Subject: Lift assists for our parcel depots

Dear design office,

We run the parcel depots of the national post. Our packers lift full cartons from the floor to a roller conveyor all day, and too many of them hurt their backs. We want a rail-hung pneumatic lift assist with a carton clamp, steered by one person at a handle. The framework tender covers 150 a year.

The carton is 780 x 540 x 400 mm and weighs up to 40 kg. Its 540 mm width varies by 20 mm either way. It goes from the floor to a conveyor 500 mm high, and the empty tool must then lift clear over it. We need to reach an area of 1.4 x 1.1 m and to turn the load without limit. Expect 60 cartons an hour over two shifts.

The load should follow the hand at up to 400 mm/s. Keeping it rolling sideways should take no more than 50 N. People will lean on the handle, so it must bear 200 N downwards. Closing the clamp must need both hands. The grip must hold at least twice the carton's weight, and if the air fails the carton must stay up and stay gripped.

The floor has to remain clear. Our building contractor provides M14 hangers. The rails must fit within 2.2 x 2.2 m, with their top no higher than 3.6 m above the floor, and the whole installation may weigh 130 kg without its load. The halls are dry and heated. Each station has dry air at 6 bar on a G3/8 connection, and no electric supply.

Regards,
Depot Equipment, Postal Procurement

## Design

**What hangs, and how far it travels**

I take 30 kg for everything that rises with the carton, so the lift carries 70 kg, or 687 N. With a 22 kg mast and a 3 kg trolley, 95 kg hangs on the bridge. These masses are estimates.

The pads reach down to 170 mm above the carton's underside. To clear a 400 mm carton the tool must rise 230 mm. On a 500 mm conveyor that makes 730 mm, so I choose a stroke of 800 mm.

**A bridge on two runways, and a mast that may lean**

A jib on a column would stand on the floor, and a single rail covers a line, not an area. A bridge on two runways covers the rectangle. One aluminium extrusion, 95 x 145 mm, serves all three rails, and 150 units use about 885 m of it a year, which justifies a die. In steel the same section would weigh 2.9 times as much, and the two runways alone would take most of the 130 kg.

Below the trolley I compare a rope with a rigid mast. A 200 N lean on a handle 0.51 m out gives 102 N m. A 30 kg tool on a hook, about 0.2 m above its centre and 0.27 m above the handle, would tip until tan a = 102 / (59 + 54), or some 42°. Mast and tool, 52 kg with their centre about 1.5 m down and the handle 2.46 m down, lean until tan a = 102 / (765 + 492), or about 5°.

The mast must not be fixed rigidly to the rails. A 50 N push 2.46 m below the trolley's pin would put 123 N m on wheels 40 mm apart, some 3 kN a side. So the mast swings on its pin along the bridge, and the bridge swings on its links along the runways.

**Trolleys that stay in the rail**

Three like trolleys run inside the rails, each on four acetal wheels of 58 mm with 6201 bearings. The wheels have 1 mm of room under the chamber's roof, and the trolley's head has 4 mm. If a trolley tips, its wheels roll on the roof and the head does not scrape.

At the right-hand stop the mast stands 99 mm outside the runway. That trolley then carries about 112 kg, or 275 N a wheel.

**The swivel is also the air joint**

Turning without limit rules out a hose past the swivel. Air goes down a bored spindle and out through a ring groove between two O-rings. A 51104 thrust bearing carries the mast, and a 6005 and a 6004 keep it in line.

**A lift cylinder inside the mast**

A direct cylinder needs no chain or rope to inspect. A 40 mm bore with a 16 mm rod has 1,056 mm² and would need 6.5 bar, more than the supply. A 63 mm bore does not fit the 56 mm inside a 60 mm mast. A 50 mm bore has 1,762 mm² and balances the load at 3.9 bar. The limit regulator is set to 4.5 bar, or 793 N, so the lift refuses anything much over 50 kg.

The barrel is round and the mast square, so four M5 tie rods run in the corners. The rod only pulls and cannot buckle.

A 20 mm guide rod, 74 mm to the side, stops the tool from turning and takes the handle's moment. It runs in two ball bushings 235 mm apart and lies in both over the whole stroke. The 200 N lean bends it to 102,000 / 785 = 130 MPa. A floating coupling passes none of that moment to the piston rod, though the guide rod still pushes it sideways when it flexes.

**Jaws that do not waste their grip on friction**

Two 63 mm cylinders at 4 bar each pull with 1,166 N. They lie 279 mm above the pads, so each jaw sees 325 N m. On the widest carton the guides are 147 mm apart and must carry 2.2 kN each. Plain slides with friction of 0.2 would eat 880 N of the pull. Steel rollers on PTFE-lined bushes lose about 80 N. With the cylinders' own friction I expect 1,050 N at the pads.

Rubber on card at 0.6 then holds 2 x 0.6 x 1,050 = 1,260 N, 3.2 times the carton's weight. Two racks and a pinion keep the jaws in step. The pads open to 640 mm and shut to 490 mm.

**Logic in air alone**

Two green buttons in series, 268 mm apart, shut the jaws. Holding them raises the pressure until the carton lifts. When they are let go that pressure is kept, and the load floats. Blue lowers, and opens the jaws only when the lift is within 0.3 bar of its empty balance, about 5 kg.

A check valve on the lift and a non-return valve at the clamp shut their air in if the supply fails. A fuse in the lift line closes at 320 l/min, about 0.6 m/s with a full load, so it leaves 400 mm/s free.

**Making 150 a year**

Plates are laser cut and drilled in jigs. Frames are sawn tube, welded before coating. Axles, rollers and the swivel are turned, and the two long rods are sawn from bar that is sold chromed and ground. Press tools would not pay at this number. The hose carrier, 450 a year, is the one moulded piece: its curved ribs draw straight out of a two-part mould with 1° of draft.

The handle is aluminium, because its weight hangs half a metre before the mast and makes it lean. The jaws' frames and the beam are S355, since they carry the grip.

Bearings, ball bushings, seals, clamp cylinders, rod coupling, valves, enclosure, button stations, filter-regulator, fittings and the foam collar are bought.

**Hoses**

A 14 mm hose hangs in loops from three carriers on the bridge and ends at a tow arm on the trolley. Six 4 mm tubes go from the control box to the tool as a spiral that follows the stroke, then through a conduit.

**Assembly and service**

The runways go up first with their trolleys, then the bridge is pinned on, then the finished mast. The foot with its guide rod comes next, and the clamp is screwed to it with four M8 screws. The clamp's non-return valve and tees sit on a hatch and come out with it. The jaw plates unscrew with their pads on.

**Check against the brief**

- Carton, 40 kg, 520 to 560 mm wide: met. The lift has 793 N for 687 N, on the estimated 30 kg of tool, and the jaws cover 490 to 640 mm.
- Floor to 500 mm and clear: met, with 300 mm of rise left where 230 is needed, so the guide rod's brake may take 70 mm at most.
- Area: met, 1,610 x 1,229 mm for the 1,400 x 1,100 asked.
- Endless turning: met, as the air goes through the swivel and no stop limits it.
- 400 mm/s: to be tested.
- 50 N to keep rolling: to be tested. At 2% rolling resistance, 116 kg needs about 23 N, and the drag of the trolleys' brakes comes on top.
- 200 N on the handle: met by calculation. With the lift right down the guide rod would flex by some 20 mm and bend the piston rod with it. At 130 MPa and 3 x 210,000 x 8 x 20 / 820² = 150 MPa, both rods spring back, since even plain C45 yields only above 300 MPa. The handle's arm sees 85,300 / 3,280 = 26 MPa at its 20 mm hole, and welded 6063 bears about 65. How the cylinder's bush and seals stand such leaning has to be tested.
- Both hands to close: missed. Both are needed to start the jaws, but after a short press they go on closing by themselves. The clamp valve must halt them when either green is let go, and latch only once they grip; the circuit for that has to be worked out.
- Grip of twice the weight: met by calculation at 3.2; friction on real cartons is to be tested.
- Air failure: valves provided; holding time to be tested.
- Clear floor, M14 hangers: met. Everything hangs from the runways, and their 15 mm top slots take M14.
- Rails: met, 1,995 x 1,965 mm over the cap screws. Their top lies 3,245 mm above the floor. The limits are 2,200 and 3,600 mm.
- Mass: met on an estimate of 105 kg, which leaves 25 kg for the brakes and stop button.
- 6 bar, G3/8, no electricity: met. Lift and clamp need 4.5 bar at most and the supply sensor 5 bar, the inlet valve is G3/8, and no valve is electric.
- 60 cartons an hour: wear to be tested.

Some weak spots remain. The cylinder's nose always hangs about 1.5 m above the floor, at head height; a telescopic lift would avoid that, with more sliding pieces. Bare, the guide plate would meet a forehead with a 6 mm steel edge. So a foam collar, glued to the plate, covers both: it is 15 mm thick round the plate and reaches 20 mm below the nose. Whether that softens a knock enough has to be tested before release; if not, the foam must be thicker. If the carton tears out, I estimate that the tool jumps up to 450 mm before the vent fuse stops it. The guide rod's cap would not arrest a falling tool. A brake that grips the guide rod on overspeed must stop both; its stopping distance has to be tested, and it may cost some spare rise. If it hangs under the guide plate, the collar must grow to cover it too. There is no stop button and no brake on the rails, and a bridge pushed into its stop at 1 m/s may swing by 15° or more. Geared centrifugal brakes on the trolleys must bite above the 400 mm/s asked for and hold travel to 500 mm/s, so that the swing falls to about 0.5 x 15 = 7.5°. The wheels' grip and the swing have to be tested with them, since a hard push also tips the mast. A stop button on the handle must halt lift and jaws without loosening the grip. All six tubes to the tool are taken, so its line and the valves it acts on have to be worked out. With a full load at the right-hand stop, only about 4 kg holds the bridge's left end down. If a jolt lifts it, its trolley's wheels meet the rail's roof after 1 mm and hold it. How the bridge then rolls has to be tested; a stop set 99 mm further in would cure it and leave 1,130 mm of travel.

The model that follows still lacks four things: the guide rod's brake, the trolleys' brakes, the stop button and the clamp valve's new circuit. All of them guard people and hold up its release.

design.py (build123d, millimetres) builds the pieces and their assembly, and ends with product, the parts list, where each made piece names the folder of its shop programs. Its other words: bodies: what moves as one, the first standing still; joins: how the copies of a body hold; joints: a tree, each at 0 in the pose drawn; stops: copies that meet at the end of a range; couples: gears, screws, belts and cables; cables: drawn only; order: each copy with the way it comes from, and how far; show: about six seconds of the product at work; stands: false if it is held, hung or bolted down; mounted: what a wall, door or bench holds; carries: the load of its use; yearly: how many are made in a year; spec: the ratings, loads, sizes and flows of such a product; drives: what moves each axis; tools: tool points with their payload. Part 1 of 4:

FILE: design.py
"""Rail-hung pneumatic lift assist with a carton clamp, for 40 kg.

X runs along the bridge and Y along the runways; Z is the mast's axis, and counts from the underside of the carton.
"""
from math import acos, cos, pi, radians, sin, tan

from build123d import *


# ---- Rails
RAIL_W, RAIL_H, RAIL_WALL = 95, 145, 3
RAIL_SLOT, LEDGE, CHAMBER_TOP = 24, 20, 79  # the trolleys' chamber
TOP_SLOT, TOP_LIP, TOP_ROOM_W, TOP_ROOM_H = 15, 6, 30, 15  # T-slot for M14 hangers and links
SIDE_GROOVE, SIDE_GROOVE_AT = 5, 15
CAP_T = 6
CAP_SCREWS = [(s * y, z) for y, z in ((25, 11), (31, RAIL_H - 9)) for s in (-1, 1)]
RUNWAY_L, RUNWAY_GAP, RUNWAY_Y, RUNWAY_Z = 1976, 1470, -297, 2470
BRIDGE_L, BRIDGE_X, BRIDGE_Z = 1946, -240, 2245
BRIDGE_TOP = BRIDGE_Z + RAIL_H
RUNWAY_X = [BRIDGE_X + s * RUNWAY_GAP / 2 for s in (-1, 1)]
STOP_X, STOP_Z, SLEEVE_D, SLEEVE_BORE = RUNWAY_L / 2 - 60, 68, 16, 11
SLOT_FLOOR = RAIL_H - TOP_LIP - TOP_ROOM_H
STOP_POST_X, STOP_POST_Z = (-758, BRIDGE_X + BRIDGE_L / 2 - 16), 56  # stop the trolley and let the hose carriers pass under them

# ---- Trolleys; heights count from the rail's underside
TROLLEY_L, CLEVIS_W, CLEVIS_GAP, CLEVIS_DROP, CLEVIS_ROOF = 180, 30, 16, 54, -10
NECK_W, HEAD_W, HEAD_Z = 14, 24, (23, 75)
# When the mast tips its trolley, the wheels of one side rise 1 and roll on the chamber's roof, while the head stays clear.
WHEEL_D, WHEEL_W, WHEEL_X, WHEEL_Y, WHEEL_LIP = 58, 14, 55, 13, 4
AXLE_D, AXLE_L, AXLE_Z = 12, 62, LEDGE + WHEEL_D / 2
BEARING_Y = WHEEL_Y + WHEEL_LIP
END_PLAY = 0.5  # under the clips, for the extrusion's tolerance
ROLLER_D, ROLLER_H, WINDOW_R, ROLLER_WINDOW = 23, 13.5, 4.5, (3, 17, 32)  # bottom, top, length
PIN_D, PIN_DROP, PIN_HEAD, CLEVIS_BOLT_X = 16, 32, 22, 50
BUFFER_D, BUFFER_L = 20, 25
EYE_D, EYE_W, LINK_D = 30, 15, 14
LINK_SHANK = RUNWAY_Z - PIN_DROP - BRIDGE_TOP + TOP_LIP + LINK_D
LINK_PLATE, LINK_SCREW_X = (130, 36, 6), 40
SLOT_BAR = (120, 28, 14)

# ---- Festoon and filter
CARRIER_X = [-773, -627, -480]
CARRIER_L, CARRIER_WEB, CARRIER_RIB, CARRIER_DRAFT, SADDLE_L, SADDLE_DEEP = 68, 3.5, 2, 1, 40, 17
CARRIER_AXLE_X, CARRIER_AXLE_Z, CARRIER_WHEEL_Y = 21, LEDGE + 11, 13
HOSE_D, HOSE_R, HOSE_Y, HOSE_DROP, LOOP_BOTTOM = 14, 44, 10, 56, 1838
TOW_END, TOW_W, TOW_T, TOW_LEG = -376, 40, 5, 97
TOW_ELBOW, TOW_BUFFER = (-345, -13), (-355, -63)  # from the load pin
FILTER_X, FILTER_Y, FILTER_Z, FILTER_W, FILTER_PORT_Z = -970, -112, 2357, 62, -33  # its knob passes before the runway's trolley when the bridge swings
BRACKET_T, BRACKET_W, BRACKET_SCREW_X, BRACKET_SCREW_Z = 3, 66, 24, BRIDGE_TOP - 8

# ---- Swivel; heights count from the underside of the spindle's hexagon
PIN_Z = BRIDGE_Z - PIN_DROP
SWIVEL_Z, HEX_AF, HEX_H, TANG_D, TANG_OVER = 2151, 46, 34, 34, 16
HEX_CONE = 3  # the hexagon's top falls away, so that the mast swings 17 degrees on its pin before it meets the clevis
HOUSING_D, HOUSING_TOP, HOUSING_FOOT, PLUG_FOOT = 70, -1, -91, -151
JOURNAL_D, STEM_D, RADIAL_Z, THRUST_Z, LOWER_Z, SPINDLE_FOOT = 25, 20, -15, -61, -83, -95
INLET_Z, INLET_ANGLE, OUTLET_Z, SWIVEL_SEAL_Z = 18, 30, -33, (-20, -46)
SWIVEL_SCREW_Z = (2048, 2012)
G14, G38, G18, PIPE_PITCH = 13.16, 16.66, 9.73, 1.337  # ISO 228 pipe threads

# ---- Mast and lift cylinder
MAST_W, MAST_WALL, MAST_R, MAST_Z = 60, 2, 5, 933
MAST_L = SWIVEL_Z + HOUSING_FOOT - MAST_Z
# What goes into the mast is screwed against its rear and left walls, and clears the other two by more than the tube's tolerance.
PLUG_R, PLUG_FLAT = MAST_W / 2 - MAST_WALL, 26.5
LIFT_UP, LIFT_DOWN = 170, 630  # at the top, 25 stays between rod coupling and nose
BORE, BARREL_D, ROD_D, NOSE_D, NOSE_L, PORT_Z = 50, 54, 16, 35, 55, 32
BREATHER_Y, BREATHER_Z = -14, 63
SENSE_Z, HEAD_SCREW_Z, COVER_SCREW_UP = 68, 11, (14, 32)
PORT_FACE, PORT_RING_T = 20, 2  # spot faces to ISO 1179-1, as deep as the banjo valves' sealing rings are thick
HEAD_H, HEAD_SPIGOT, COVER_SPIGOT, COVER_H = 90, 12, 10, 42
PISTON_H, PISTON_POCKET, BUMPER_T = 36, 9, 12
LEAD, LEAD_L, BARREL_MOUTH = 0.5, 2, 52  # ground lead-ins for the seals on barrel and rods; the barrel is countersunk too
WIPER_D, WIPER_H, GLAND_D, ROD_BUSH, ROD_SEAL_H = 30, 5.5, 22, (32, 28, 3), 6  # the bush's length, flange and its height
BARREL_Z = MAST_Z + HEAD_H
STOP_TUBE = (49, 29, 47)  # keeps piston and rod bush apart, so that the rod cannot cock
PISTON_Z = BARREL_Z + HEAD_SPIGOT + STOP_TUBE[2] + BUMPER_T + LIFT_DOWN
COVER_Z = PISTON_Z + PISTON_H + LIFT_UP + BUMPER_T + COVER_SPIGOT
TIE_AT = [(i * 22, j * 22) for i in (-1, 1) for j in (-1, 1)]
TIE_L, TIE_IN = 1051, 14
GUIDE_X, GUIDE_PLATE_T = -74, 6
GUIDE_D, GUIDE_TUBE_D, GUIDE_TUBE_BORE = 20, 32, 28  # rod and tube take the sizes of a stock ball bushing
GUIDE_TOP, BUSHING_L, BUSHING_SPAN = 1855, 30, 235  # the rod lies in both bushings over the whole stroke
GUIDE_CAP = (24, 6.6, 10)  # keeps the guide rod in its bushings while the piston rod is uncoupled
BUSH_D, BUSH_L, BUSH_CUP, BUSH_FLANGE, BUSH_SEAT = 28, 20, 38, 18, 6
COLLAR_WALL, COLLAR_UNDER, COLLAR_RIM = 15, 20, 4  # foam round the guide plate, below the nose and above the plate
GUIDE_LUG_Z, GUIDE_LUG_T, GUIDE_EAR, GUIDE_SLIT, GUIDE_SCREW_Y = 1592, 12, (12, 35), 3, 26
PLATE_W, PLATE_H, PLATE_T, PLATE_Z, PLATE_GAP = 120, 540, 5, 1830, 80
SLOT_L, SLOT_W, SLOT_PITCH, SLOTS = 86, 10, 50, 11
SPACER_D, SPACER_X, SPACER_Z = 16, 38, (2030, 1830, 1680)
PAD_T, PAD_Z = (PLATE_GAP - MAST_W) / 2, (1930, 1780)

# ---- Control box
BOX_W, BOX_H, BOX_WALL, BOX_Y, BOX_Z, BASE_DEEP, LID_DEEP = 184, 286, 3, -60, 1852, 138, 52
BOX_PORT_Y, VENT_X, CATCH_X, ELBOW_Z, ELBOW_END = -168, -36, 56, 1681, -76
BOX_SCREWS = [(0, z) for z in PAD_Z] + [(s * SPACER_X, SPACER_Z[1]) for s in (-1, 1)]
BOSS_H, VALVE_PLATE, VALVE_SCREW_X = 8, (164, 256, 3), 12
VALVE_Y = BOX_Y - BOX_WALL - BOSS_H - VALVE_PLATE[2]
LID_NOTCH_Z = 104
OUTLET_X = -72
BOX_OUTLETS = {"lift": (1816, 8), "pilot": (1833, 4), "blue": (1846, 4), "open": (1859, 4)}  # z, tube
# Valves: width, height, depth, and each push-in port's x, y and tube
MANIFOLD = (64, 24, 30, {"in": (0, 0, 10), "empty": (-25, 6, 6), "loaded": (25, 6, 6), "booster": (-15, -5, 6),
                         "clamp": (-26, -6, 6), "sense": (26, -6, 4), "sensor": (15, -5, 4)})
REGULATOR = (40, 40, 36, {"in": (-13, -13, 6), "out": (13, -13, 6)})
EMPTY_REGULATOR = (*REGULATOR[:3], {**REGULATOR[3], "return": (0, -13, 6)})
SELECTOR = (44, 26, 25, {"empty": (-15, -6, 6), "stored": (15, 6, 4), "out": (6, -6, 4), "pilot": (-15, 6, 4)})
THROTTLE = (32, 16, 20, {"in": (-11, 0, 4), "out": (11, 0, 4)})
BOOSTER = (50, 50, 45, {"in": (-16, 16, 6), "out": (16, 16, 8), "pilot": (0, -16, 4)})
WEIGHING = (54, 30, 30, {"booster": (0, -7, 8), "lift": (-19, -7, 8), "reservoir": (19, -7, 6), "up": (-12, 8, 4), "down": (12, 8, 4)})
RESERVOIR = (40, 36, 50, {"weighing": (12, -10, 6), "inching": (-12, -10, 6), "selector": (0, 10, 4)})
INCHING = (52, 26, 28, {"raise": (-19, 6, 6), "lower": (19, 6, 6), "out": (0, -7, 6), "up": (-19, -7, 4), "down": (19, -7, 4)})
CLAMP_VALVE = (56, 26, 25, {"in": (0, -6, 6), "shut": (-10, 6, 4), "open": (10, 6, 4), "greens": (22, -6, 4), "blue": (-22, -6, 4)})
SEQUENCE = (40, 30, 30, {"in": (-12, 7, 4), "sense": (12, 7, 4), "out": (0, -7, 4)})
TEE = (34, 12, 14, {k: (12 * k - 12, 0, 4) for k in range(3)})
CROSS = (46, 12, 14, {k: (12 * k - 18, 0, 4) for k in range(4)})
VALVES = {"manifold": (MANIFOLD, 0, 1956), "empty": (EMPTY_REGULATOR, -58, 1932), "loaded": (REGULATOR, 58, 1932),
          "clamp": (REGULATOR, -58, 1750), "selector": (SELECTOR, -56, 1893), "throttle": (THROTTLE, -46, 1862), "booster": (BOOSTER, 0, 1890),
          "weighing": (WEIGHING, 0, 1843), "reservoir": (RESERVOIR, 56, 1858), "inching": (INCHING, 55, 1893), "jaws": (CLAMP_VALVE, 0, 1807),
          "sensor": (SEQUENCE, 58, 1803), "grip": (SEQUENCE, 58, 1768), "greens": (TEE, 58, 1744), "feeler": (TEE, 58, 1731),
          "up": (TEE, 0, 1762), "safe": (TEE, 0, 1747), "blue": (CROSS, 0, 1732)}

# ---- Foot of the rod
FOOT_Z, FOOT_T, FOOT_X, FOOT_W = 637, 15, (-100, 35), 80
FOOT_TOP = FOOT_Z + FOOT_T
FOOT_SCREWS = [(i * 22, j * 27) for i in (-1, 1) for j in (-1, 1)]
COUPLING_H, SOCKET_D, SOCKET_H, SOCKET_FLOOR = 31, 33, 50, 8
COUPLING_STUD, JAM_NUT_H, ROD_FLATS = 25, 5, (14, 10)  # the flats: across, length
ROD_Z, GUIDE_Z = FOOT_TOP + COUPLING_H + JAM_NUT_H + 2, FOOT_TOP + SOCKET_FLOOR
STRIP_W, STRIP_DEEP, STRIP_T, STRIP_R, STRIP_L, STRIP_Y, STRIP_PITCH = 20, 10, 1.5, 1, 588, -67, 25
STRIP_SLOTS = [12 + k * STRIP_PITCH for k in range(23)]
GUSSET_T, GUSSET_L, GUSSET_H, GUSSET_SCREW_X = 12, 46, 46, (20, 34)
CONDUIT_D, CONDUIT_BORE, CONDUIT_Y, CONDUIT_L = 16, 14, -85, 576
CONDUIT_CLAMP_Z = (794, 1159)

# ---- Clamp
YOKE_W, YOKE_WALL, YOKE_R, YOKE_Z, YOKE_TOP_T = 100, 5, 10, 410, 8
YOKE_H, WINDOW_W, WINDOW_TOP = FOOT_Z - YOKE_TOP_T - YOKE_Z, 78, 552
BEAM_W, BEAM_WALL, BEAM_R, BEAM_L, BEAM_Z = 50, 3, 6, 500, 435
BEAM_TOP = BEAM_Z + BEAM_W / 2
TUBE_W, TUBE_WALL, TUBE_R = 40, 3, 5  # jaws and handle
JAW_OPEN, JAW_SQUEEZE = 50, 25
CARTON = (780, 540, 400)
RUBBER_T, JAW_PLATE, JAW_PLATE_Z, JAW_BAR_L, JAW_BAR_Z = 6, (380, 100, 15), 220, 296, 248
JAW_Y = CARTON[1] / 2 + RUBBER_T + JAW_PLATE[2] + TUBE_W / 2
JAW_SCREW_X = (-120, -40, 40, 120)
SLIDER_END, LUG_Y, LUG_T, SHOE = 58, 306, 10, (30, 26, 8)  # a finger's 25 stays between shoe and beam when the jaws are shut
# The grip's moment goes into two rollers: one in the slider's end runs on the beam's floor, one over the beam's mouth on the slider.
JAW_ROLLER_D, TREAD, WAIST_D, JAW_ROLLER_Y = 41, (8.5, 16.5), 12, (79, 236)
JAW_ROLLER_Z = (BEAM_Z - BEAM_W / 2 + BEAM_WALL + JAW_ROLLER_D / 2, BEAM_Z + TUBE_W / 2 + JAW_ROLLER_D / 2)
FORK_W, FORK_L, MOUTH_NOTCH, CHEEK_T = TUBE_W - 2 * TUBE_WALL, 45, (32, 10), 6  # the beam's notches: roof, floor
GLIDE_Y, GLIDE_D, GLIDE_H, GLIDE_SHANK = (113, 178), 16, 1.8, 8  # plastic glides, which carry the open jaw
CYLINDER_W, CYLINDER_L, CYLINDER_Y, CYLINDER_Z, CYLINDER_PORTS = 76, 124, 188, 499, (8, 116)
CYLINDER_SCREWS = [(i * 28.25, j * 28.25) for i in (-1, 1) for j in (-1, 1)]  # ISO 21287, bore 63
CLAMP_BORE, CLAMP_ROD = 63, 16
END_W, END_T, END_TOP, END_R, FORK_MOUTH = 84, 12, 548.5, 12, 36
STAY_D, STAY_X, STAY_Z, SADDLE_Y, SADDLE_T = 10, 30, 542.5, 59, 8
SHEET_T, HOOD_Y, HOOD_FOOT, SIDE_Z, COVER_SCREW_Z = 1.5, (51, 199), 492, (466, 532), 509
COVER_SCREW_Y = (SADDLE_Y, CYLINDER_Y + 5)
GUARD_W, GUARD_L, GUARD_Z, GUARD_TAB, MESH_D, MESH_PITCH = 90, 117, (467, 533), (76, 16), 4.5, (10, 7.5)
MODULE, TEETH, BACKLASH, RACK_W, RACK_H = 1, 18, 0.2, 16, 8
RACK_X, RACK_GAPS, RACK_PIN_X = (-70, 165), range(-20, 11), (130, 150)
PINION_BORE, PINION_PORT = 10, 22
FEELER_Y, FEELER_SCREW_Z, FEELER_TUBE_Z = 24, (425, 445), 490
HATCH, HATCH_Z, HATCH_WINDOW = (80, 82, 3), 586, (56, 70, 6)  # in the yoke's left wall; its valves come out with it
HATCH_SCREWS = [(i * 34, j * 30) for i in (-1, 1) for j in (-1, 1)]
NON_RETURN = (46, 22, 18, {"in": (-17, 5, 4), "pilot": (17, 5, 4), "front": (-6, -5, 4), "rear": (6, -5, 4)})
HATCH_VALVES = {"hold": (NON_RETURN, 565), "open": (CROSS, 584), "shut": (TEE, 598), "air": (TEE, 612)}

# ---- Handle
ARM_Z, POST_Y, POST_Z, FLANGE_W, FLANGE_T, HOSE_HOLE = 592, -477, 205, 76, 8, 25
FLANGE_SCREWS = [(i * 28, j * 29) for i in (-1, 1) for j in (-1, 1)]
ARM_Y, POST_FACE = -YOKE_W / 2 - FLANGE_T, POST_Y - TUBE_W / 2
LOOP_W, LOOP_H, LOOP_R, LOOP_D, LOOP_WALL, LOOP_Z, LOOP_SEAM = 440, 296, 70, 25, 2, 385, 1
STRAP_W, STRAP_T, STRAP_EAR, STRAP_SCREW = 30, 5, 55, 39
BAR_W, BAR_WALL, BAR_R, BAR_L, BAR_Z, BAR_SCREW_X, TAB_T, TAB_W = 30, 2, 3, 252, 408, 26, 4, 40
BAR_Y = POST_FACE - BAR_W / 2
STATION_W, STATION_DEEP, STATION_Y, STATION_SCREW_Y, STATION_BOSS, BUTTON_TRAVEL = 50, 70, -531, 4, 9, 4
LEFT_X, LEFT_Z, LEFT_BUTTONS, LEFT_SCREW_Z = -BAR_L / 2 - TAB_T - STATION_W / 2, (323, 449), (414, 359), (383, 433)
RIGHT_X, RIGHT_Z, RIGHT_BUTTON, RIGHT_SCREW_Z = BAR_L / 2 - STATION_W / 2, (298, 375), 335, (310, 363)
HANGER_Z, HANGER_EAR = (300, 446), (46, 48)

PIN_SEAT = 7.97  # reamed for a pressed 8 m6 dowel
RIVET_NUT_D, RIVET_NUT_HEAD, RIVET_NUT_L = 9, 11, 15  # M6, countersunk

# ---- Helpers
BASE = (Align.CENTER, Align.CENTER, Align.MIN)
CUT = Mode.SUBTRACT
RIGHT, LEFT, BACK, FRONT, UP, DOWN = (1, 0, 0), (-1, 0, 0), (0, 1, 0), (0, -1, 0), (0, 0, 1), (0, 0, -1)
PITCH = {3: 0.5, 4: 0.7, 5: 0.8, 6: 1, 8: 1.25, 10: 1.5, 12: 1.75, 14: 2, G18: 0.907, G14: PIPE_PITCH, G38: PIPE_PITCH}
TAP_DRILL = {3: 2.5, 4: 3.3, 5: 4.2, 6: 5, 8: 6.8, 10: 8.5, 12: 10.2, 14: 12, G18: 8.8, G14: 11.8}
POINT = tan(radians(31)) / 2  # a drill's point, in diameters


def on(point, way=UP, x=None):
    """The place at a point whose Z looks along way."""
    return Plane(origin=point, x_dir=x, z_dir=way).location


def peg(point, way, d, length, mode=Mode.ADD):
    with Locations(on(point, way)):
        Cylinder(d / 2, length, align=BASE, mode=mode)


def block(x, y, z, mode=Mode.ADD):
    with Locations((min(x), min(y), min(z))):
        Box(abs(x[1] - x[0]), abs(y[1] - y[0]), abs(z[1] - z[0]), align=Align.MIN, mode=mode)


def outline(points, plane=Plane.XY):
    """A polygon as a sketch; a third number rounds that corner."""
    corners = [Vector(p[0], p[1]) for p in points]
    if sum(a.cross(b).Z for a, b in zip(corners, corners[1:] + corners[:1])) < 0:
        return outline(points[::-1], plane)
    arcs = []
    for point, before, here, after in zip(points, corners[-1:] + corners[:-1], corners, corners[1:] + corners[:1]):
        back, ahead, radius = (before - here).normalized(), (after - here).normalized(), point[2] if len(point) > 2 else 0
        half = acos(max(-1, back.dot(ahead))) / 2
        crown = here + (back + ahead).normalized() * (radius / sin(half) - radius) if radius else None
        arcs.append((here + back * (radius / tan(half)), crown, here + ahead * (radius / tan(half))))
    edges = []
    for arc, following in zip(arcs, arcs[1:] + arcs[:1]):
        if arc[1] is not None:
            edges.append(Edge.make_three_point_arc(*arc))
        if (following[0] - arc[2]).length > 1e-6:
            edges.append(Edge.make_line(arc[2], following[0]))
    return Sketch([plane * Face(Wire(edges))])


def mirrored(half):
    """An outline from its half on +X."""
    return half + [(-p[0], *p[1:]) for p in reversed(half)]


def rounded(w, h, r, plane=Plane.XY):
    with BuildSketch(plane) as sketch:
        RectangleRounded(w, h, r)
    return sketch.sketch


def hexagon(across_flats, plane=Plane.XY):
    with BuildSketch(plane) as sketch:
        RegularPolygon(across_flats / 2, 6, major_radius=False)
    return sketch.sketch


def spin(profile, mode=Mode.ADD):
    """Revolves (radius, z) points about Z."""
    revolve(outline(profile, Plane.XZ), Axis.Z, mode=mode)


def plain(at, along, d, depth, **more):
    return dict(at=at, along=along, d=d, depth=depth, **more)


def tapped(at, along, size, length, through=False):
    """A tapped hole; a blind one is drilled three pitches past its thread."""
    pitch = PITCH[size]
    tap_depth = length + through * 2.2 * pitch
    return dict(at=at, along=along, d=TAP_DRILL[size], depth=tap_depth + (1.6 if through else 3) * pitch, tap=size, pitch=pitch, tap_depth=tap_depth)


def reamed(at, along, d, depth):
    return dict(at=at, along=along, d=round(d) - (0.25 if d > 13 else 0.2), depth=depth, ream=d)


def drill(holes):
    """Cuts drilled holes with their points, threads, reamed seats and countersinks."""
    for hole in holes:
        r, depth = hole.get("ream", hole["d"]) / 2, hole["depth"]
        mouth = [(r, 0)]
        if "tap" in hole:
            mouth = [(hole["tap"] / 2, 0), (hole["tap"] / 2, hole["tap_depth"]), (r, hole["tap_depth"])]
        if "countersink" in hole:
            mouth = [(hole["countersink"] / 2, 0), (r, hole["countersink"] / 2 - r)]
        section = outline([(0, 0), *mouth, (r, depth), (0, depth + POINT * hole["d"])], Plane.XZ)
        revolve(on(hole["at"], hole["along"]) * section, Axis(hole["at"], hole["along"]), mode=CUT)


def square_tube(w, wall, r, length, holes=(), mitre=False, h=None):
    """Sawn tube along Z; a mitre is longest on +X, and length is that of the axis."""
    with BuildPart() as tube:
        with BuildSketch():
            RectangleRounded(w, h or w, r)
            RectangleRounded(w - 2 * wall, (h or w) - 2 * wall, r - wall, mode=CUT)
        extrude(amount=length + mitre * w)
        if mitre:
            split(bisect_by=Plane((0, 0, length), z_dir=(-1, 0, 1)), keep=Keep.BOTTOM)
        drill(holes)
    return tube.part


def round_stock(d, bore, length, holes=()):
    """Bar, tube or ring along Z."""
    with BuildPart() as stock:
        Cylinder(d / 2, length, align=BASE)
        if bore:
            Cylinder(bore / 2, length, align=BASE, mode=CUT)
        drill(holes)
    return stock.part


def turned(profile, holes=()):
    with BuildPart() as piece:
        spin(profile)
        drill(holes)
    return piece.part


def flat(shape, t, cut_holes=(), holes=()):
    """A plate on Z = 0: its sketch, the laser's holes (x, y, d) and the drilled ones."""
    with BuildPart() as plate:
        extrude(shape, t, dir=UP)
        for x, y, d in cut_holes:
            peg((x, y, 0), UP, d, t, CUT)
        drill(holes)
    return plate.part


def both_ends(size, thread, length):
    return [tapped((0, 0, 0), UP, size, thread), tapped((0, 0, length), DOWN, size, thread)]


def channel(w, h, t, r, plane=Plane.XY):
    """The section of a bent U, w over the legs: its back lies on Y = 0, its legs point to +Y."""
    return outline([(w / 2, h), (w / 2, 0, r + t), (-w / 2, 0, r + t), (-w / 2, h),
                    (t - w / 2, h), (t - w / 2, t, r), (w / 2 - t, t, r), (w / 2 - t, h)], plane)


# ---- Rails
def rail_section(plane=Plane.XY):
    """The extrusion: trolley chamber below, stiffening chamber and T-slot above, four screw ports."""
    side, inner, top = RAIL_W / 2, RAIL_W / 2 - RAIL_WALL, RAIL_H
    room_top, room_floor = top - TOP_LIP, top - TOP_LIP - TOP_ROOM_H

    def groove(z):
        return [(side, z - SIDE_GROOVE / 2), (inner, z - SIDE_GROOVE / 2), (inner, z + SIDE_GROOVE / 2), (side, z + SIDE_GROOVE / 2)]

    skin = [(inner, CHAMBER_TOP, 2), (inner, LEDGE, 2), (RAIL_SLOT / 2, LEDGE, 1), (RAIL_SLOT / 2, 0, 1),
            (31, 0, 1), (31, 15, 2), (41, 15, 2), (41, 0, 1), (side, 0, 3), *groove(SIDE_GROOVE_AT),
            *groove(top - SIDE_GROOVE_AT), (side, top, 4), (TOP_SLOT / 2, top, 1), (TOP_SLOT / 2, room_top),
            (TOP_ROOM_W / 2, room_top), (TOP_ROOM_W / 2, room_floor)]
    upper = [(inner, CHAMBER_TOP + RAIL_WALL, 2), (inner, 122, 2), (38, 130, 2), (26, 130, 2), (26, top - 4, 2),
             (TOP_ROOM_W / 2 + RAIL_WALL, top - 4, 2), (TOP_ROOM_W / 2 + RAIL_WALL, room_floor - RAIL_WALL, 2)]
    solid, void = outline(mirrored(skin)), outline(mirrored(upper))
    with BuildSketch(plane) as section:
        add(solid)
        add(void, mode=CUT)
        with Locations((-17.3, LEDGE / 2), (17.3, LEDGE / 2)):
            SlotOverall(13, 4, rotation=90, mode=CUT)
        with Locations(CAP_SCREWS):
            Circle(TAP_DRILL[6] / 2, mode=CUT)
    return section.sketch


def cap_threads(length):
    return [tapped((s * length / 2, y, z), (-s, 0, 0), 6, 15) for s in (-1, 1) for y, z in CAP_SCREWS]


RUNWAY_HOLES = cap_threads(RUNWAY_L) + [plain((s * STOP_X, -RAIL_W / 2, STOP_Z), BACK, 11, RAIL_W + 1) for s in (-1, 1)]
BRIDGE_HOLES = cap_threads(BRIDGE_L) + [
    tapped((FILTER_X - BRIDGE_X + s * BRACKET_SCREW_X, -RAIL_W / 2, BRACKET_SCREW_Z - BRIDGE_Z), BACK, 5, 8.5) for s in (-1, 1)] + [
    hole for x in STOP_POST_X for hole in (plain((x - BRIDGE_X, 0, 0), UP, SLEEVE_D + 0.25, CHAMBER_TOP + RAIL_WALL + 1),
                                           plain((x - BRIDGE_X, 0, RAIL_H), DOWN, 9, RAIL_H - SLOT_FLOOR + RAIL_WALL + 1))]


def rail(length, holes):
    with BuildPart() as piece:
        extrude(rail_section(Plane.YZ.offset(-length / 2)), length)
        drill(holes)
    return piece.part


def make_runway_rail():
    return rail(RUNWAY_L, RUNWAY_HOLES)


def make_bridge_rail():
    return rail(BRIDGE_L, BRIDGE_HOLES)


def make_end_cap():
    return flat(outline(mirrored([(RAIL_W / 2, 0, 3), (RAIL_W / 2, RAIL_H, 4)])), CAP_T, [(y, z, 6.6) for y, z in CAP_SCREWS])


STOP_SLEEVE_L = RAIL_W - 2 * RAIL_WALL - 0.2


def make_stop_sleeve():
    return round_stock(SLEEVE_D, SLEEVE_BORE, STOP_SLEEVE_L)


STOP_POST_L = SLOT_FLOOR - RAIL_WALL - STOP_POST_Z
STOP_POST_HOLES = [tapped((0, 0, STOP_POST_L), DOWN, 8, 16)]


def make_stop_post():
    return round_stock(SLEEVE_D, 0, STOP_POST_L, STOP_POST_HOLES)


# ---- Trolleys
TROLLEY_SECTION = mirrored([(CLEVIS_GAP / 2, CLEVIS_ROOF, 5), (CLEVIS_GAP / 2, -CLEVIS_DROP, 0.5), (CLEVIS_W / 2, -CLEVIS_DROP, 1),
                            (CLEVIS_W / 2, -3, 5), (NECK_W / 2, -3, 1), (NECK_W / 2, HEAD_Z[0], 1),
                            (HEAD_W / 2, HEAD_Z[0], 1), (HEAD_W / 2, HEAD_Z[1], 2)])
TROLLEY_CROSS_HOLES = ([reamed((s * WHEEL_X, CLEVIS_W / 2, AXLE_Z), FRONT, AXLE_D, CLEVIS_W + 1) for s in (-1, 1)]
                       + [reamed((0, CLEVIS_W / 2, -PIN_DROP), FRONT, PIN_D, CLEVIS_W + 1)]
                       + [plain((s * CLEVIS_BOLT_X, CLEVIS_W / 2, -PIN_DROP), FRONT, 10.5, CLEVIS_W + 1) for s in (-1, 1)])
TROLLEY_HOLES = ([reamed((s * WHEEL_X, 0, CLEVIS_ROOF), UP, PIN_SEAT, 42) for s in (-1, 1)]
                 + [tapped((s * TROLLEY_L / 2, 0, STOP_Z), (-s, 0, 0), 6, 12) for s in (-1, 1)])


def make_trolley_body():
    low, high, length = ROLLER_WINDOW
    with BuildPart() as body:
        extrude(outline(TROLLEY_SECTION, Plane.YZ), TROLLEY_L / 2, both=True)
        with BuildSketch(Plane.XZ):
            with Locations([(s * WHEEL_X, (low + high) / 2) for s in (-1, 1)]):
                RectangleRounded(length, high - low, WINDOW_R)
        extrude(amount=NECK_W, both=True, mode=CUT)
        drill(TROLLEY_CROSS_HOLES + TROLLEY_HOLES)
    return body.part


# Turned pieces: outside and bore as (radius, z), each listed from the lower end up.
WHEEL_OUT = [(WHEEL_D / 2 - 1, 0), (WHEEL_D / 2, 1), (WHEEL_D / 2, WHEEL_W - 1), (WHEEL_D / 2 - 1, WHEEL_W)]
WHEEL_BORE = [(14, 0), (14, WHEEL_LIP), (15.955, WHEEL_LIP), (15.955, WHEEL_W - 0.5), (16.455, WHEEL_W)]  # 6201, pressed against the lip
ROLLER_OUT = [(ROLLER_D / 2 - 0.5, 0), (ROLLER_D / 2, 0.5), (ROLLER_D / 2, ROLLER_H - 0.5), (ROLLER_D / 2 - 0.5, ROLLER_H)]
ROLLER_BORE = 8.2
AXLE_R = AXLE_D / 2 - 0.005  # h6
AXLE_GROOVE = (BEARING_Y + 10 + END_PLAY / 2, 9, 1.15)  # start, diameter, width: DIN 6799 9
PIN_GROOVE = (CLEVIS_W + END_PLAY, 12, 1.35)  # DIN 6799 12
PIN_L = CLEVIS_W + 4.5


def make_load_wheel():
    return turned(WHEEL_OUT + WHEEL_BORE[::-1])


def make_side_roller():
    return turned(ROLLER_OUT + [(ROLLER_BORE / 2, ROLLER_H), (ROLLER_BORE / 2, 0)])


def make_wheel_axle():
    r, (start, d, width) = AXLE_R, AXLE_GROOVE
    half = [(r, start), (d / 2, start), (d / 2, start + width), (r, start + width), (r, AXLE_L / 2 - 0.5), (r - 0.5, AXLE_L / 2), (0, AXLE_L / 2)]
    return turned(half + [(x, -z) for x, z in reversed(half)])


WHEEL_SPACER = (17, 12.2, BEARING_Y - HEAD_W / 2)


def make_wheel_spacer():
    return round_stock(*WHEEL_SPACER)


PIN_R = PIN_D / 2 - 0.03
PIN_OUT = [(PIN_HEAD / 2 - 0.5, -2.5), (PIN_HEAD / 2, -2), (PIN_HEAD / 2, 0), (PIN_R, 0), (PIN_R, PIN_L - 1), (PIN_R - 1, PIN_L)]


def ring_groove(z, d, width):
    spin([(d / 2, z - width / 2), (BORE, z - width / 2), (BORE, z + width / 2), (d / 2, z + width / 2)], CUT)


def make_load_pin():
    start, d, width = PIN_GROOVE
    with BuildPart() as pin:
        spin([(0, PIN_OUT[0][1]), *PIN_OUT, (0, PIN_L)])
        ring_groove(start + width / 2, d, width)
    return pin.part


LINK_OUT = [(LINK_D / 2 - 1.5, -LINK_SHANK), (LINK_D / 2, 1.5 - LINK_SHANK), (LINK_D / 2, -21), (EYE_D / 2, -13), (EYE_D / 2, 12), (EYE_D / 2 - 4, 16)]
LINK_THREAD = 20
LINK_HOLES = [reamed((0, -EYE_W / 2, 0), BACK, PIN_D, EYE_W + 2)]


def make_bridge_link():
    with BuildPart() as link:
        spin([(0, -LINK_SHANK), *LINK_OUT, (0, LINK_OUT[-1][1])])
        for s in (-1, 1):
            block((-EYE_D, EYE_D), (s * EYE_W / 2, s * EYE_D), (-EYE_D, EYE_D), CUT)
        drill(LINK_HOLES)
    return link.part


def make_link_plate():
    length, w, t = LINK_PLATE
    return flat(rounded(length, w, 4), t, [(0, 0, LINK_D + 1), (-LINK_SCREW_X, 0, 9), (LINK_SCREW_X, 0, 9)])


SLOT_BAR_HOLES = [tapped((x, 0, 0), DOWN, size, SLOT_BAR[2], True) for x, size in ((-LINK_SCREW_X, 8), (0, LINK_D), (LINK_SCREW_X, 8))]


def make_slot_bar():
    length, w, t = SLOT_BAR
    with BuildPart() as bar:
        block((-length / 2, length / 2), (-w / 2, w / 2), (-t, 0))
        drill(SLOT_BAR_HOLES)
    return bar.part


CARRIER_TOP = CARRIER_AXLE_Z + 10


def make_hose_carrier():
    """Moulded, parted in its web; the hose lies between two curved ribs on the back, and a cable tie holds it."""
    half, web, rib, centre = CARRIER_L / 2, CARRIER_WEB / 2, CARRIER_RIB, (0, -HOSE_DROP - HOSE_R)
    axles = [(s * CARRIER_AXLE_X, CARRIER_AXLE_Z) for s in (-1, 1)]
    with BuildPart() as carrier:
        shape = mirrored([(27, -77, 3), (31, -62, 6), (23, -47, 6), (24, -22), (half, -1), (half, CARRIER_TOP, 5)])
        extrude(outline(shape, Plane.XZ), web, both=True)
        for s in (-1, 1):
            side = Plane((0, s * web, 0), x_dir=(-s, 0, 0), z_dir=(0, s, 0))
            with BuildSketch(side):
                with Locations(axles):
                    Circle(6.8)
            extrude(amount=CARRIER_WHEEL_Y - web, taper=CARRIER_DRAFT)
            with BuildSketch(side):  # pads that run in the rail's slot
                with Locations([(x, LEDGE / 2) for x, _ in axles]):
                    SlotOverall(16, rib)
            extrude(amount=RAIL_SLOT / 2 - 0.5 - web, taper=CARRIER_DRAFT)
            with BuildSketch(side):  # ledge under the rail, against lifting
                with Locations((0, -0.5 - rib / 2)):
                    SlotOverall(CARRIER_L - 8, rib)
            extrude(amount=RAIL_SLOT / 2 + 3 - web, taper=CARRIER_DRAFT)
        for s in (-1, 1):
            r = HOSE_R + s * (HOSE_D + rib) / 2
            with BuildSketch(Plane.XZ.offset(-web)):
                with Locations(centre):
                    Circle(r + rib / 2)
                    Circle(r - rib / 2, mode=CUT)
                    Rectangle(SADDLE_L, 2 * HOSE_R, align=(Align.CENTER, Align.MIN), mode=Mode.INTERSECT)
            extrude(amount=SADDLE_DEEP, dir=BACK, taper=CARRIER_DRAFT)
        cheeks = [face for face in carrier.faces().filter_by(Axis.Y) if abs(abs(face.center().Y) - web) < 0.01]
        fillet([edge for cheek in cheeks for root in cheek.inner_wires() for edge in root.edges()], rib / 4)
        for x, z in axles:
            for way in (FRONT, BACK):
                with Locations(on((x, 0, z), way)):
                    Cone(4.05, 4.2, CARRIER_WHEEL_Y, align=BASE, mode=CUT)
        for x, z, d in ((-16, -40, 7), (0, -37, 10), (16, -40, 7)):
            peg((x, -web, z), BACK, d, CARRIER_WEB, CUT)
    return carrier.part


TOW_HOLES = [tapped((*TOW_BUFFER, TOW_T), DOWN, 6, TOW_T, True)]


def make_tow_arm():
    top, low, knee = TOW_W / 2 - 2, -TOW_W / 2 - 2, TOW_END + TOW_W
    shape = outline([(70, top, 2), (TOW_END, top, 2), (TOW_END, top - TOW_LEG, 2), (knee, top - TOW_LEG, 2), (knee, low, 3), (70, low, 2)])
    return flat(shape, TOW_T, [(0, -1, 27), (-CLEVIS_BOLT_X, 0, 11), (CLEVIS_BOLT_X, 0, 11), (*TOW_ELBOW, 16.5), (-243, 0, 5), (-142, 0, 5)], TOW_HOLES)


CLEVIS_SLEEVE_L = CLEVIS_GAP - 0.1


def make_clevis_sleeve():
    return round_stock(SLEEVE_D, SLEEVE_BORE, CLEVIS_SLEEVE_L)


BRACKET_OUT, BRACKET_UP, NECK_D, NECK_HOLE = 98, BRIDGE_TOP - FILTER_Z, 42, 42.5


def make_filter_bracket():
    """Its upright leg lies on the rail, at Y = 0."""
    t = BRACKET_T
    with BuildPart() as bracket:
        section = outline([(-BRACKET_OUT, 0), (0, 0, 2 * t), (0, BRACKET_UP), (-t, BRACKET_UP), (-t, t, t), (-BRACKET_OUT, t)], Plane.YZ)
        extrude(section, BRACKET_W / 2, both=True)
        peg((0, FILTER_Y + RAIL_W / 2, 0), UP, NECK_HOLE, t, CUT)
        for s in (-1, 1):
            peg((s * BRACKET_SCREW_X, 0, BRACKET_SCREW_Z - FILTER_Z), FRONT, 5.5, t, CUT)
    return bracket.part


# ---- Swivel: a rotary air joint
EYE_Z = PIN_Z - SWIVEL_Z
INLET_WAY = (cos(radians(INLET_ANGLE)), sin(radians(INLET_ANGLE)), 0)
STEM_TOP = THRUST_Z + 11
SPINDLE_STEM = [(STEM_D / 2 - 1, SPINDLE_FOOT), (STEM_D / 2, SPINDLE_FOOT + 1), (STEM_D / 2, STEM_TOP), (JOURNAL_D / 2 - 0.6, STEM_TOP),
                (JOURNAL_D / 2, STEM_TOP + 2), (JOURNAL_D / 2, RADIAL_Z + 12), (15.5, RADIAL_Z + 12), (15.5, 0), (22, 0), (27, 2)]
SPINDLE_HEAD = [(27, HEX_H - HEX_CONE), (TANG_D / 2, HEX_H), (TANG_D / 2, EYE_Z + TANG_OVER - 6), (TANG_D / 2 - 6, EYE_Z + TANG_OVER)]
SPINDLE_THREAD = (STEM_D, 1)
SPINDLE_RELIEF = (LOWER_Z + 1, 18.4, 2)  # middle, diameter, width
SPINDLE_HOLES = [reamed((0, -EYE_W / 2, EYE_Z), BACK, PIN_D, EYE_W + 2),
                 dict(tapped((0, 0, SPINDLE_FOOT), UP, G14, 12.5), depth=INLET_Z - SPINDLE_FOOT + 1),
                 plain((0, -JOURNAL_D / 2, OUTLET_Z), BACK, 6, JOURNAL_D + 1),
                 dict(tapped((HEX_AF / 2 * INLET_WAY[0], HEX_AF / 2 * INLET_WAY[1], INLET_Z), tuple(-v for v in INLET_WAY), G14, 12), depth=19)]


def make_spindle():
    with BuildPart() as spindle:
        spin([(0, SPINDLE_FOOT), *SPINDLE_STEM, *SPINDLE_HEAD, (0, EYE_Z + TANG_OVER)])
        extrude(hexagon(HEX_AF), 100, both=True, mode=Mode.INTERSECT)
        for s in (-1, 1):
            block((-TANG_D, TANG_D), (s * EYE_W / 2, s * TANG_D), (HEX_H, 100), CUT)
        ring_groove(*SPINDLE_RELIEF)
        drill(SPINDLE_HOLES)
    return spindle.part


SPINDLE_SPACER = (26, STEM_D + 0.2, THRUST_Z - LOWER_Z - 12)


def make_spindle_spacer():
    return round_stock(*SPINDLE_SPACER)


DATUM_WALLS = (BACK, LEFT)


def relieve(low, high):
    """The flats toward the mast's right and front walls."""
    block((PLUG_FLAT, MAST_W), (-MAST_W, MAST_W), (low, high), CUT)
    block((-MAST_W, MAST_W), (-MAST_W, -PLUG_FLAT), (low, high), CUT)


def from_wall(way, z):
    """The mouth and direction of a hole in a piece that lies in the mast."""
    out = PLUG_R if way in DATUM_WALLS else PLUG_FLAT
    return (way[0] * out, way[1] * out, z), (-way[0], -way[1], 0)


HOUSING_OUT = [(PLUG_R - 2, PLUG_FOOT), (PLUG_R, PLUG_FOOT + 2), (PLUG_R, HOUSING_FOOT), (HOUSING_D / 2 - 0.5, HOUSING_FOOT),
               (HOUSING_D / 2, HOUSING_FOOT + 0.5), (HOUSING_D / 2, HOUSING_TOP - 3), (HOUSING_D / 2 - 3, HOUSING_TOP)]
HOUSING_LOW_BORE = [(21.7, PLUG_FOOT), (21.2, PLUG_FOOT + 0.5), (21.2, LOWER_Z - 2), (20.99, LOWER_Z - 1), (20.99, LOWER_Z + 13),
                    (17.7, LOWER_Z + 13), (17.7, THRUST_Z + 10)]  # takes a 51104 and, under it, a 6004
HOUSING_TOP_BORE = [(12.6, THRUST_Z + 10), (12.6, RADIAL_Z - 1), (19, RADIAL_Z - 1), (19, RADIAL_Z), (23.49, RADIAL_Z),
                    (23.49, HOUSING_TOP - 0.5), (24, HOUSING_TOP)]  # takes a 6005
HOUSING_GROOVES = [(z, 29.2, 3.4) for z in SWIVEL_SEAL_Z] + [(OUTLET_Z, 31, 10)]  # middle, diameter, width
HOUSING_HOLES = ([dict(tapped((0, -HOUSING_D / 2, OUTLET_Z), BACK, G14, 12), depth=19)]
                 + [tapped(*from_wall(way, z - SWIVEL_Z), 6, 7, True) for way in DATUM_WALLS for z in SWIVEL_SCREW_Z])


def make_swivel_housing():
    with BuildPart() as housing:
        spin(HOUSING_OUT + (HOUSING_LOW_BORE + HOUSING_TOP_BORE)[::-1])
        for z, d, width in HOUSING_GROOVES:
            peg((0, 0, z - width / 2), UP, d, width, CUT)
        relieve(PLUG_FOOT, HOUSING_FOOT)
        drill(HOUSING_HOLES)
    return housing.part


# ---- Mast
def through_wall(way, z, d):
    return plain((way[0] * MAST_W / 2, way[1] * MAST_W / 2, z), (-way[0], -way[1], 0), d, MAST_WALL + 1)


HEAD_SCREWS = [(LEFT, PORT_Z), (BACK, HEAD_SCREW_Z)]
MAST_HOLES = ([through_wall(RIGHT, PORT_Z, 25), through_wall(BACK, PORT_Z, 20), through_wall(BACK, SENSE_Z, 20),
               plain((MAST_W / 2, BREATHER_Y, BREATHER_Z), LEFT, 4, MAST_WALL + 1)]
              + [through_wall(way, z, 6.6) for way, z in HEAD_SCREWS]
              + [through_wall(way, COVER_Z + z - MAST_Z, 8.5) for way in DATUM_WALLS for z in COVER_SCREW_UP]
              + [through_wall(way, z - MAST_Z, 6.4) for way in DATUM_WALLS for z in SWIVEL_SCREW_Z])


def make_mast_tube():  # precision tube to EN 10305-5, its inner seam scarfed
    return square_tube(MAST_W, MAST_WALL, MAST_R, MAST_L, MAST_HOLES)


PAD_HOLES = [tapped((0, 0, PAD_T), DOWN, 8, PAD_T, True)]


def make_mast_pad():
    return flat(rounded(36, 36, 3), PAD_T, holes=PAD_HOLES)


GUIDE_LUG_HOLES = [plain((-GUIDE_EAR[0], GUIDE_SCREW_Y, GUIDE_LUG_T / 2), RIGHT, 6.6, GUIDE_EAR[0] - GUIDE_SLIT / 2 + 0.5),
                   tapped((GUIDE_EAR[0], GUIDE_SCREW_Y, GUIDE_LUG_T / 2), LEFT, 6, GUIDE_EAR[0] - GUIDE_SLIT / 2, True)]


def guide_lug_outline():
    reach, half, (ear_x, ear_y) = -GUIDE_X - MAST_W / 2, GUIDE_TUBE_D / 2 + 6, GUIDE_EAR
    shape = outline([(reach, half - 4), (ear_x, half - 4, 2), (ear_x, ear_y, 2), (-ear_x, ear_y, 2), (-ear_x, half - 3), (-half, 9, 15),
                     (-half, -half, half - 1), (reach, -half)])
    with BuildSketch() as lug:
        add(shape)
        Circle(GUIDE_TUBE_D / 2 + 0.15, mode=CUT)
        Rectangle(GUIDE_SLIT, ear_y, align=(Align.CENTER, Align.MIN), mode=CUT)
    return lug.sketch


def make_guide_lug():  # a slit clamp, which holds the guide tube down in its seat
    return flat(guide_lug_outline(), GUIDE_LUG_T, holes=GUIDE_LUG_HOLES)


def make_slotted_plate():
    with BuildPart() as plate:
        with BuildSketch():
            RectangleRounded(PLATE_W, PLATE_H, 10)
            with GridLocations(0, SLOT_PITCH, 1, SLOTS):
                SlotOverall(SLOT_L, SLOT_W, mode=CUT)
        extrude(amount=PLATE_T)
    return plate.part


SPACER_HOLES = both_ends(8, 13, PLATE_GAP)


def make_plate_spacer():
    return round_stock(SPACER_D, 0, PLATE_GAP, SPACER_HOLES)


BOX_SPACER_L = -BOX_Y - PLATE_GAP / 2 - PLATE_T


def make_box_spacer():
    return round_stock(SLEEVE_D, SLEEVE_BORE, BOX_SPACER_L)


VALVE_SCREWS = [(x + s * VALVE_SCREW_X, z) for _, x, z in VALVES.values() for s in (-1, 1)]


def make_valve_plate():
    w, h, t = VALVE_PLATE
    holes = [(*p, 9) for p in BOX_SCREWS] + [(*p, 4.5) for p in VALVE_SCREWS] + [(OUTLET_X, z, d + 4) for z, d in BOX_OUTLETS.values()]
    return flat(rounded(w, h, 6), t, [(x, z - BOX_Z, d) for x, z, d in holes])


# ---- Lift cylinder
BARREL_L = COVER_Z - BARREL_Z
BARREL_LEADS = [[(BORE / 2 + LEAD, 0), (BORE / 2, LEAD_L)], [(BORE / 2, BARREL_L - LEAD_L), (BORE / 2 + LEAD, BARREL_L)]]


def make_barrel():
    sink = (BARREL_MOUTH - BORE) / 2
    with BuildPart() as barrel:
        spin([(BARREL_D / 2, BARREL_L), (BARREL_D / 2, 0), *BARREL_LEADS[0], *BARREL_LEADS[1]])
        with Locations(on((0, 0, 0), UP), on((0, 0, BARREL_L), DOWN)):
            Cone(BARREL_MOUTH / 2, BORE / 2 - sink, 2 * sink, align=BASE, mode=CUT)
    return barrel.part


SPIGOT_R = BORE / 2 - 0.1
HEAD_NOSE = [(NOSE_D / 2 - 0.5, -NOSE_L), (NOSE_D / 2, 0.5 - NOSE_L), (NOSE_D / 2, 0), (PLUG_R - 1, 0), (PLUG_R, 1)]
HEAD_TAIL = [(PLUG_R, HEAD_H - 0.7), (PLUG_R - 0.7, HEAD_H), (SPIGOT_R, HEAD_H), (SPIGOT_R, HEAD_H + HEAD_SPIGOT - 1), (SPIGOT_R - 1, HEAD_H + HEAD_SPIGOT)]
ROD_BUSH_Z = WIPER_H - NOSE_L
BUSH_SHOULDER, GLAND_FLOOR = ROD_BUSH_Z + ROD_BUSH[2], ROD_BUSH_Z + ROD_BUSH[0] + ROD_SEAL_H + 0.5
HEAD_GLAND = [(WIPER_D / 2 + 0.3, -NOSE_L), (WIPER_D / 2, 1 - NOSE_L), (WIPER_D / 2, BUSH_SHOULDER), (GLAND_D / 2 + 0.5, BUSH_SHOULDER),
              (GLAND_D / 2, BUSH_SHOULDER + 1.5), (GLAND_D / 2, GLAND_FLOOR), (8.5, GLAND_FLOOR)]  # H7: the bush goes in up to its flange
HEAD_GALLERY = [(8.5, PORT_Z - 10), (12, PORT_Z - 10), (12, HEAD_H + HEAD_SPIGOT)]
HEAD_GROOVE = (HEAD_H + 6, 46, 3.4)  # O-ring 45.5 x 2.5
BANJO_SEATS = [(0, PLUG_R - PORT_RING_T, z) for z in (PORT_Z, SENSE_Z)]
HEAD_HOLES = ([dict(tapped(*port, G14, 12), depth=18) for port in (from_wall(RIGHT, PORT_Z), *[(seat, FRONT) for seat in BANJO_SEATS])]
              + [tapped(*from_wall(way, z), 6, 9.5) for way, z in HEAD_SCREWS])


def make_cylinder_head():
    with BuildPart() as head:
        spin(HEAD_NOSE + HEAD_TAIL + (HEAD_GLAND + HEAD_GALLERY)[::-1])
        ring_groove(*HEAD_GROOVE)
        relieve(0, HEAD_H)
        for seat in BANJO_SEATS:
            peg(seat, BACK, PORT_FACE, PORT_RING_T + 1, CUT)
        drill(HEAD_HOLES)
    return head.part


COVER_R = 4.5
COVER_OUTLINE = [(x, y, COVER_R) for x, y in ((PLUG_FLAT, PLUG_R), (-PLUG_R, PLUG_R), (-PLUG_R, -PLUG_FLAT), (PLUG_FLAT, -PLUG_FLAT))]
COVER_TIES = [tapped((x, y, 0), UP, 5, TIE_IN + 2) for x, y in TIE_AT]
COVER_HOLES = [tapped(*from_wall(way, z), 8, 13) for way in DATUM_WALLS for z in COVER_SCREW_UP] + [
    dict(tapped((0, 0, COVER_H), DOWN, G18, 9), depth=COVER_H + COVER_SPIGOT + 1)]


def make_cylinder_cover():
    with BuildPart() as cover:
        extrude(outline(COVER_OUTLINE), COVER_H)
        peg((0, 0, 0), DOWN, 2 * SPIGOT_R, COVER_SPIGOT)
        drill(COVER_TIES + COVER_HOLES)
    return cover.part


PISTON_R = BORE / 2 - 0.3

PISTON_OUT = [(PISTON_R - 1, 0), (PISTON_R, 1), (PISTON_R, PISTON_H - 1), (PISTON_R - 1, PISTON_H)]
PISTON_GROOVES = [(8, 42, 5.5), (23, 47, 10.2)]  # seal, wear band
PISTON_SEAT = 23.5
PISTON_LOW_BORE = [(ROD_D / 2 + 0.5, 0), (ROD_D / 2 + 0.02, 0.5), (ROD_D / 2 + 0.02, PISTON_POCKET), (5.25, PISTON_POCKET)]
PISTON_TOP_BORE = [(5.25, PISTON_SEAT), (9, PISTON_SEAT), (9, PISTON_H)]


def make_piston():
    with BuildPart() as piston:
        spin(PISTON_OUT + (PISTON_LOW_BORE + PISTON_TOP_BORE)[::-1])
        for groove in PISTON_GROOVES:
            ring_groove(*groove)
    return piston.part


def make_stop_tube():
    return round_stock(*STOP_TUBE)


def make_bumper():  # an open ring, which lets the air under the piston
    with BuildPart() as bumper:
        with BuildSketch():
            Circle(22.5)
            Circle(STOP_TUBE[1] / 2, mode=CUT)
            Rectangle(30, 6, align=(Align.MIN, Align.CENTER), mode=CUT)
        extrude(amount=BUMPER_T)
    return bumper.part


ROD_L, GUIDE_L = PISTON_Z + PISTON_POCKET - ROD_Z, GUIDE_TOP - GUIDE_CAP[2] - GUIDE_Z
ROD_HOLES, GUIDE_HOLES = both_ends(10, 22, ROD_L), [tapped((0, 0, 0), UP, 10, 22), tapped((0, 0, GUIDE_L), DOWN, 6, 14)]
ROD_TIP, GUIDE_TIP = ([(d / 2, length - LEAD_L), (d / 2 - LEAD, length)] for d, length in ((ROD_D, ROD_L), (GUIDE_D, GUIDE_L)))


def make_piston_rod():  # from bar that is sold chromed and ground to f7
    across, length = ROD_FLATS
    with BuildPart() as rod:
        spin([(0, 0), (ROD_D / 2, 0), *ROD_TIP, (0, ROD_L)])
        for s in (-1, 1):
            block((-ROD_D, ROD_D), (s * across / 2, s * ROD_D), (0, length), CUT)
        drill(ROD_HOLES)
    return rod.part


def make_guide_rod():  # from linear shaft that is sold hardened, chromed and ground to h7
    return turned([(0, 0), (GUIDE_D / 2, 0), *GUIDE_TIP, (0, GUIDE_L)], GUIDE_HOLES)


CAP_OUT = [(GUIDE_CAP[0] / 2 - 1, 0), (GUIDE_CAP[0] / 2, 1), (GUIDE_CAP[0] / 2, GUIDE_CAP[2] - 1), (GUIDE_CAP[0] / 2 - 1, GUIDE_CAP[2])]


def make_guide_cap():
    return turned(CAP_OUT + [(GUIDE_CAP[1] / 2, GUIDE_CAP[2]), (GUIDE_CAP[1] / 2, 0)])


def make_guide_plate():
    half, end = MAST_W / 2, GUIDE_X - 20
    shape = outline([(half, half, MAST_R), (-half, half, MAST_R), (-half - 15, 20, 10), (end, 20, 19), (end, -20, 19),
                     (-half - 15, -20, 10), (-half, -half, MAST_R), (half, -half, MAST_R)])
    return flat(shape, GUIDE_PLATE_T, [(0, 0, NOSE_D + 0.3), (GUIDE_X, 0, BUSH_D + 0.3), *[(x, y, 5.5) for x, y in TIE_AT]])


def make_nose_collar():
    """Foam against knocks at head height; at the top of the lift the guide socket enters its bore and the gusset its notch."""
    foot, seat, left, right = -NOSE_L - COLLAR_UNDER, -GUIDE_PLATE_T, GUIDE_X - 20.5, MAST_W / 2 + 0.5
    w, h, middle = right - left, MAST_W + 1, (left + right) / 2
    with BuildPart() as collar:
        extrude(rounded(w + 2 * COLLAR_WALL, h + 2 * COLLAR_WALL, 20, Plane((middle, 0, foot))), COLLAR_RIM - foot)
        extrude(rounded(w, h, MAST_R, Plane((middle, 0, seat))), COLLAR_RIM - seat, mode=CUT)
        peg((0, 0, foot), UP, NOSE_D + 1, seat - foot, CUT)
        peg((GUIDE_X, 0, foot), UP, SOCKET_D + 7, seat - foot, CUT)
        for x, y in TIE_AT:
            peg((x, y, seat), DOWN, 12, 15, CUT)
        block((-GUSSET_T, GUSSET_T), (-MAST_W, -36), (foot, foot + 15), CUT)
    return collar.part


BUSH_OUT = [(BUSH_D / 2 - 1, -BUSH_L), (BUSH_D / 2, 1 - BUSH_L), (BUSH_D / 2, 0), (BUSH_CUP / 2, 0), (BUSH_CUP / 2, BUSH_FLANGE - 1), (BUSH_CUP / 2 - 1, BUSH_FLANGE)]
BUSH_BORE = [(GUIDE_D / 2 + 1, -BUSH_L), (GUIDE_D / 2 + 1, BUSH_SEAT), (GUIDE_TUBE_D / 2 + 0.1, BUSH_SEAT), (GUIDE_TUBE_D / 2 + 0.1, BUSH_FLANGE - 0.5),
             (GUIDE_TUBE_D / 2 + 0.6, BUSH_FLANGE)]


def make_guide_bush():  # seats the guide tube, and clears the rod
    return turned(BUSH_OUT + BUSH_BORE[::-1])


GUIDE_TUBE_TOP = GUIDE_TOP + LIFT_UP + 20
GUIDE_TUBE_L = GUIDE_TUBE_TOP - MAST_Z - BUSH_SEAT
BUSHING_SPACER = (GUIDE_TUBE_BORE - 1, GUIDE_TUBE_BORE - 5, BUSHING_SPAN - BUSHING_L)


def make_guide_tube():  # cylinder tube, sold honed to H8
    return round_stock(GUIDE_TUBE_D, GUIDE_TUBE_BORE, GUIDE_TUBE_L)


def make_bushing_spacer():
    return round_stock(*BUSHING_SPACER)


# ---- Foot of the rod
SOCKET_OUT = [(SOCKET_D / 2 - 0.5, 0), (SOCKET_D / 2, 0.5), (SOCKET_D / 2, SOCKET_H - 2), (SOCKET_D / 2 - 2, SOCKET_H)]
SOCKET_BORE = [(5.5, 0), (5.5, SOCKET_FLOOR), (GUIDE_D / 2 + 0.02, SOCKET_FLOOR), (GUIDE_D / 2 + 0.02, SOCKET_H - 0.5), (GUIDE_D / 2 + 0.5, SOCKET_H)]


def make_guide_socket():
    return turned(SOCKET_OUT + SOCKET_BORE[::-1])


GUSSET_Y = STRIP_Y + STRIP_T
FOOT_HOLES = ([plain((x, y, FOOT_T), DOWN, 9, FOOT_T + 1, countersink=18) for x, y in FOOT_SCREWS]
              + [tapped((0, 0, FOOT_T), DOWN, 12, FOOT_T, True), plain((GUIDE_X, 0, 0), UP, 11, FOOT_T + 1, countersink=22.5)]
              + [plain((0, GUSSET_Y + x, 0), UP, 5.5, FOOT_T + 1, countersink=11.3) for x in GUSSET_SCREW_X]
              + [plain((0, CONDUIT_Y, FOOT_T), DOWN, CONDUIT_BORE, FOOT_T + 1)])


def make_foot_plate():
    (left, right), half, tip = FOOT_X, FOOT_W / 2, CONDUIT_Y - 15
    shape = outline([(right, half, 3), (left, half, 3), (left, -half, 3), (-15, -half, 8), (-15, tip, 10), (15, tip, 10), (15, -half, 8), (right, -half, 3)])
    return flat(shape, FOOT_T, holes=FOOT_HOLES)


GUSSET_HOLES = ([tapped((x, 0, GUSSET_T / 2), BACK, 5, 11.5) for x in GUSSET_SCREW_X]
                + [tapped((0, z, GUSSET_T / 2), RIGHT, 5, 9) for z in STRIP_SLOTS[:2]])


def make_gusset():
    return flat(outline([(0, 0), (GUSSET_L, 0), (GUSSET_L, 14), (16, GUSSET_H), (0, GUSSET_H)]), GUSSET_T, holes=GUSSET_HOLES)


STRIP_SLOT = (17, 6)


def make_hose_strip():
    with BuildPart() as strip:
        extrude(channel(STRIP_W, STRIP_DEEP, STRIP_T, STRIP_R), STRIP_L)
        with BuildSketch(Plane.XZ):
            with Locations([(0, z) for z in STRIP_SLOTS]):
                SlotOverall(*STRIP_SLOT, rotation=90)
        extrude(amount=-STRIP_T, mode=CUT)
    return strip.part


def make_conduit():
    return round_stock(CONDUIT_D, CONDUIT_BORE, CONDUIT_L)


# ---- Clamp frame
def yoke_hole(way, across, z):
    """The mouth and direction of a hole in the yoke's wall on that side."""
    x, y, _ = way
    return (x * YOKE_W / 2 + abs(y) * across, y * YOKE_W / 2 + abs(x) * across, z - YOKE_Z), (-x, -y, 0)
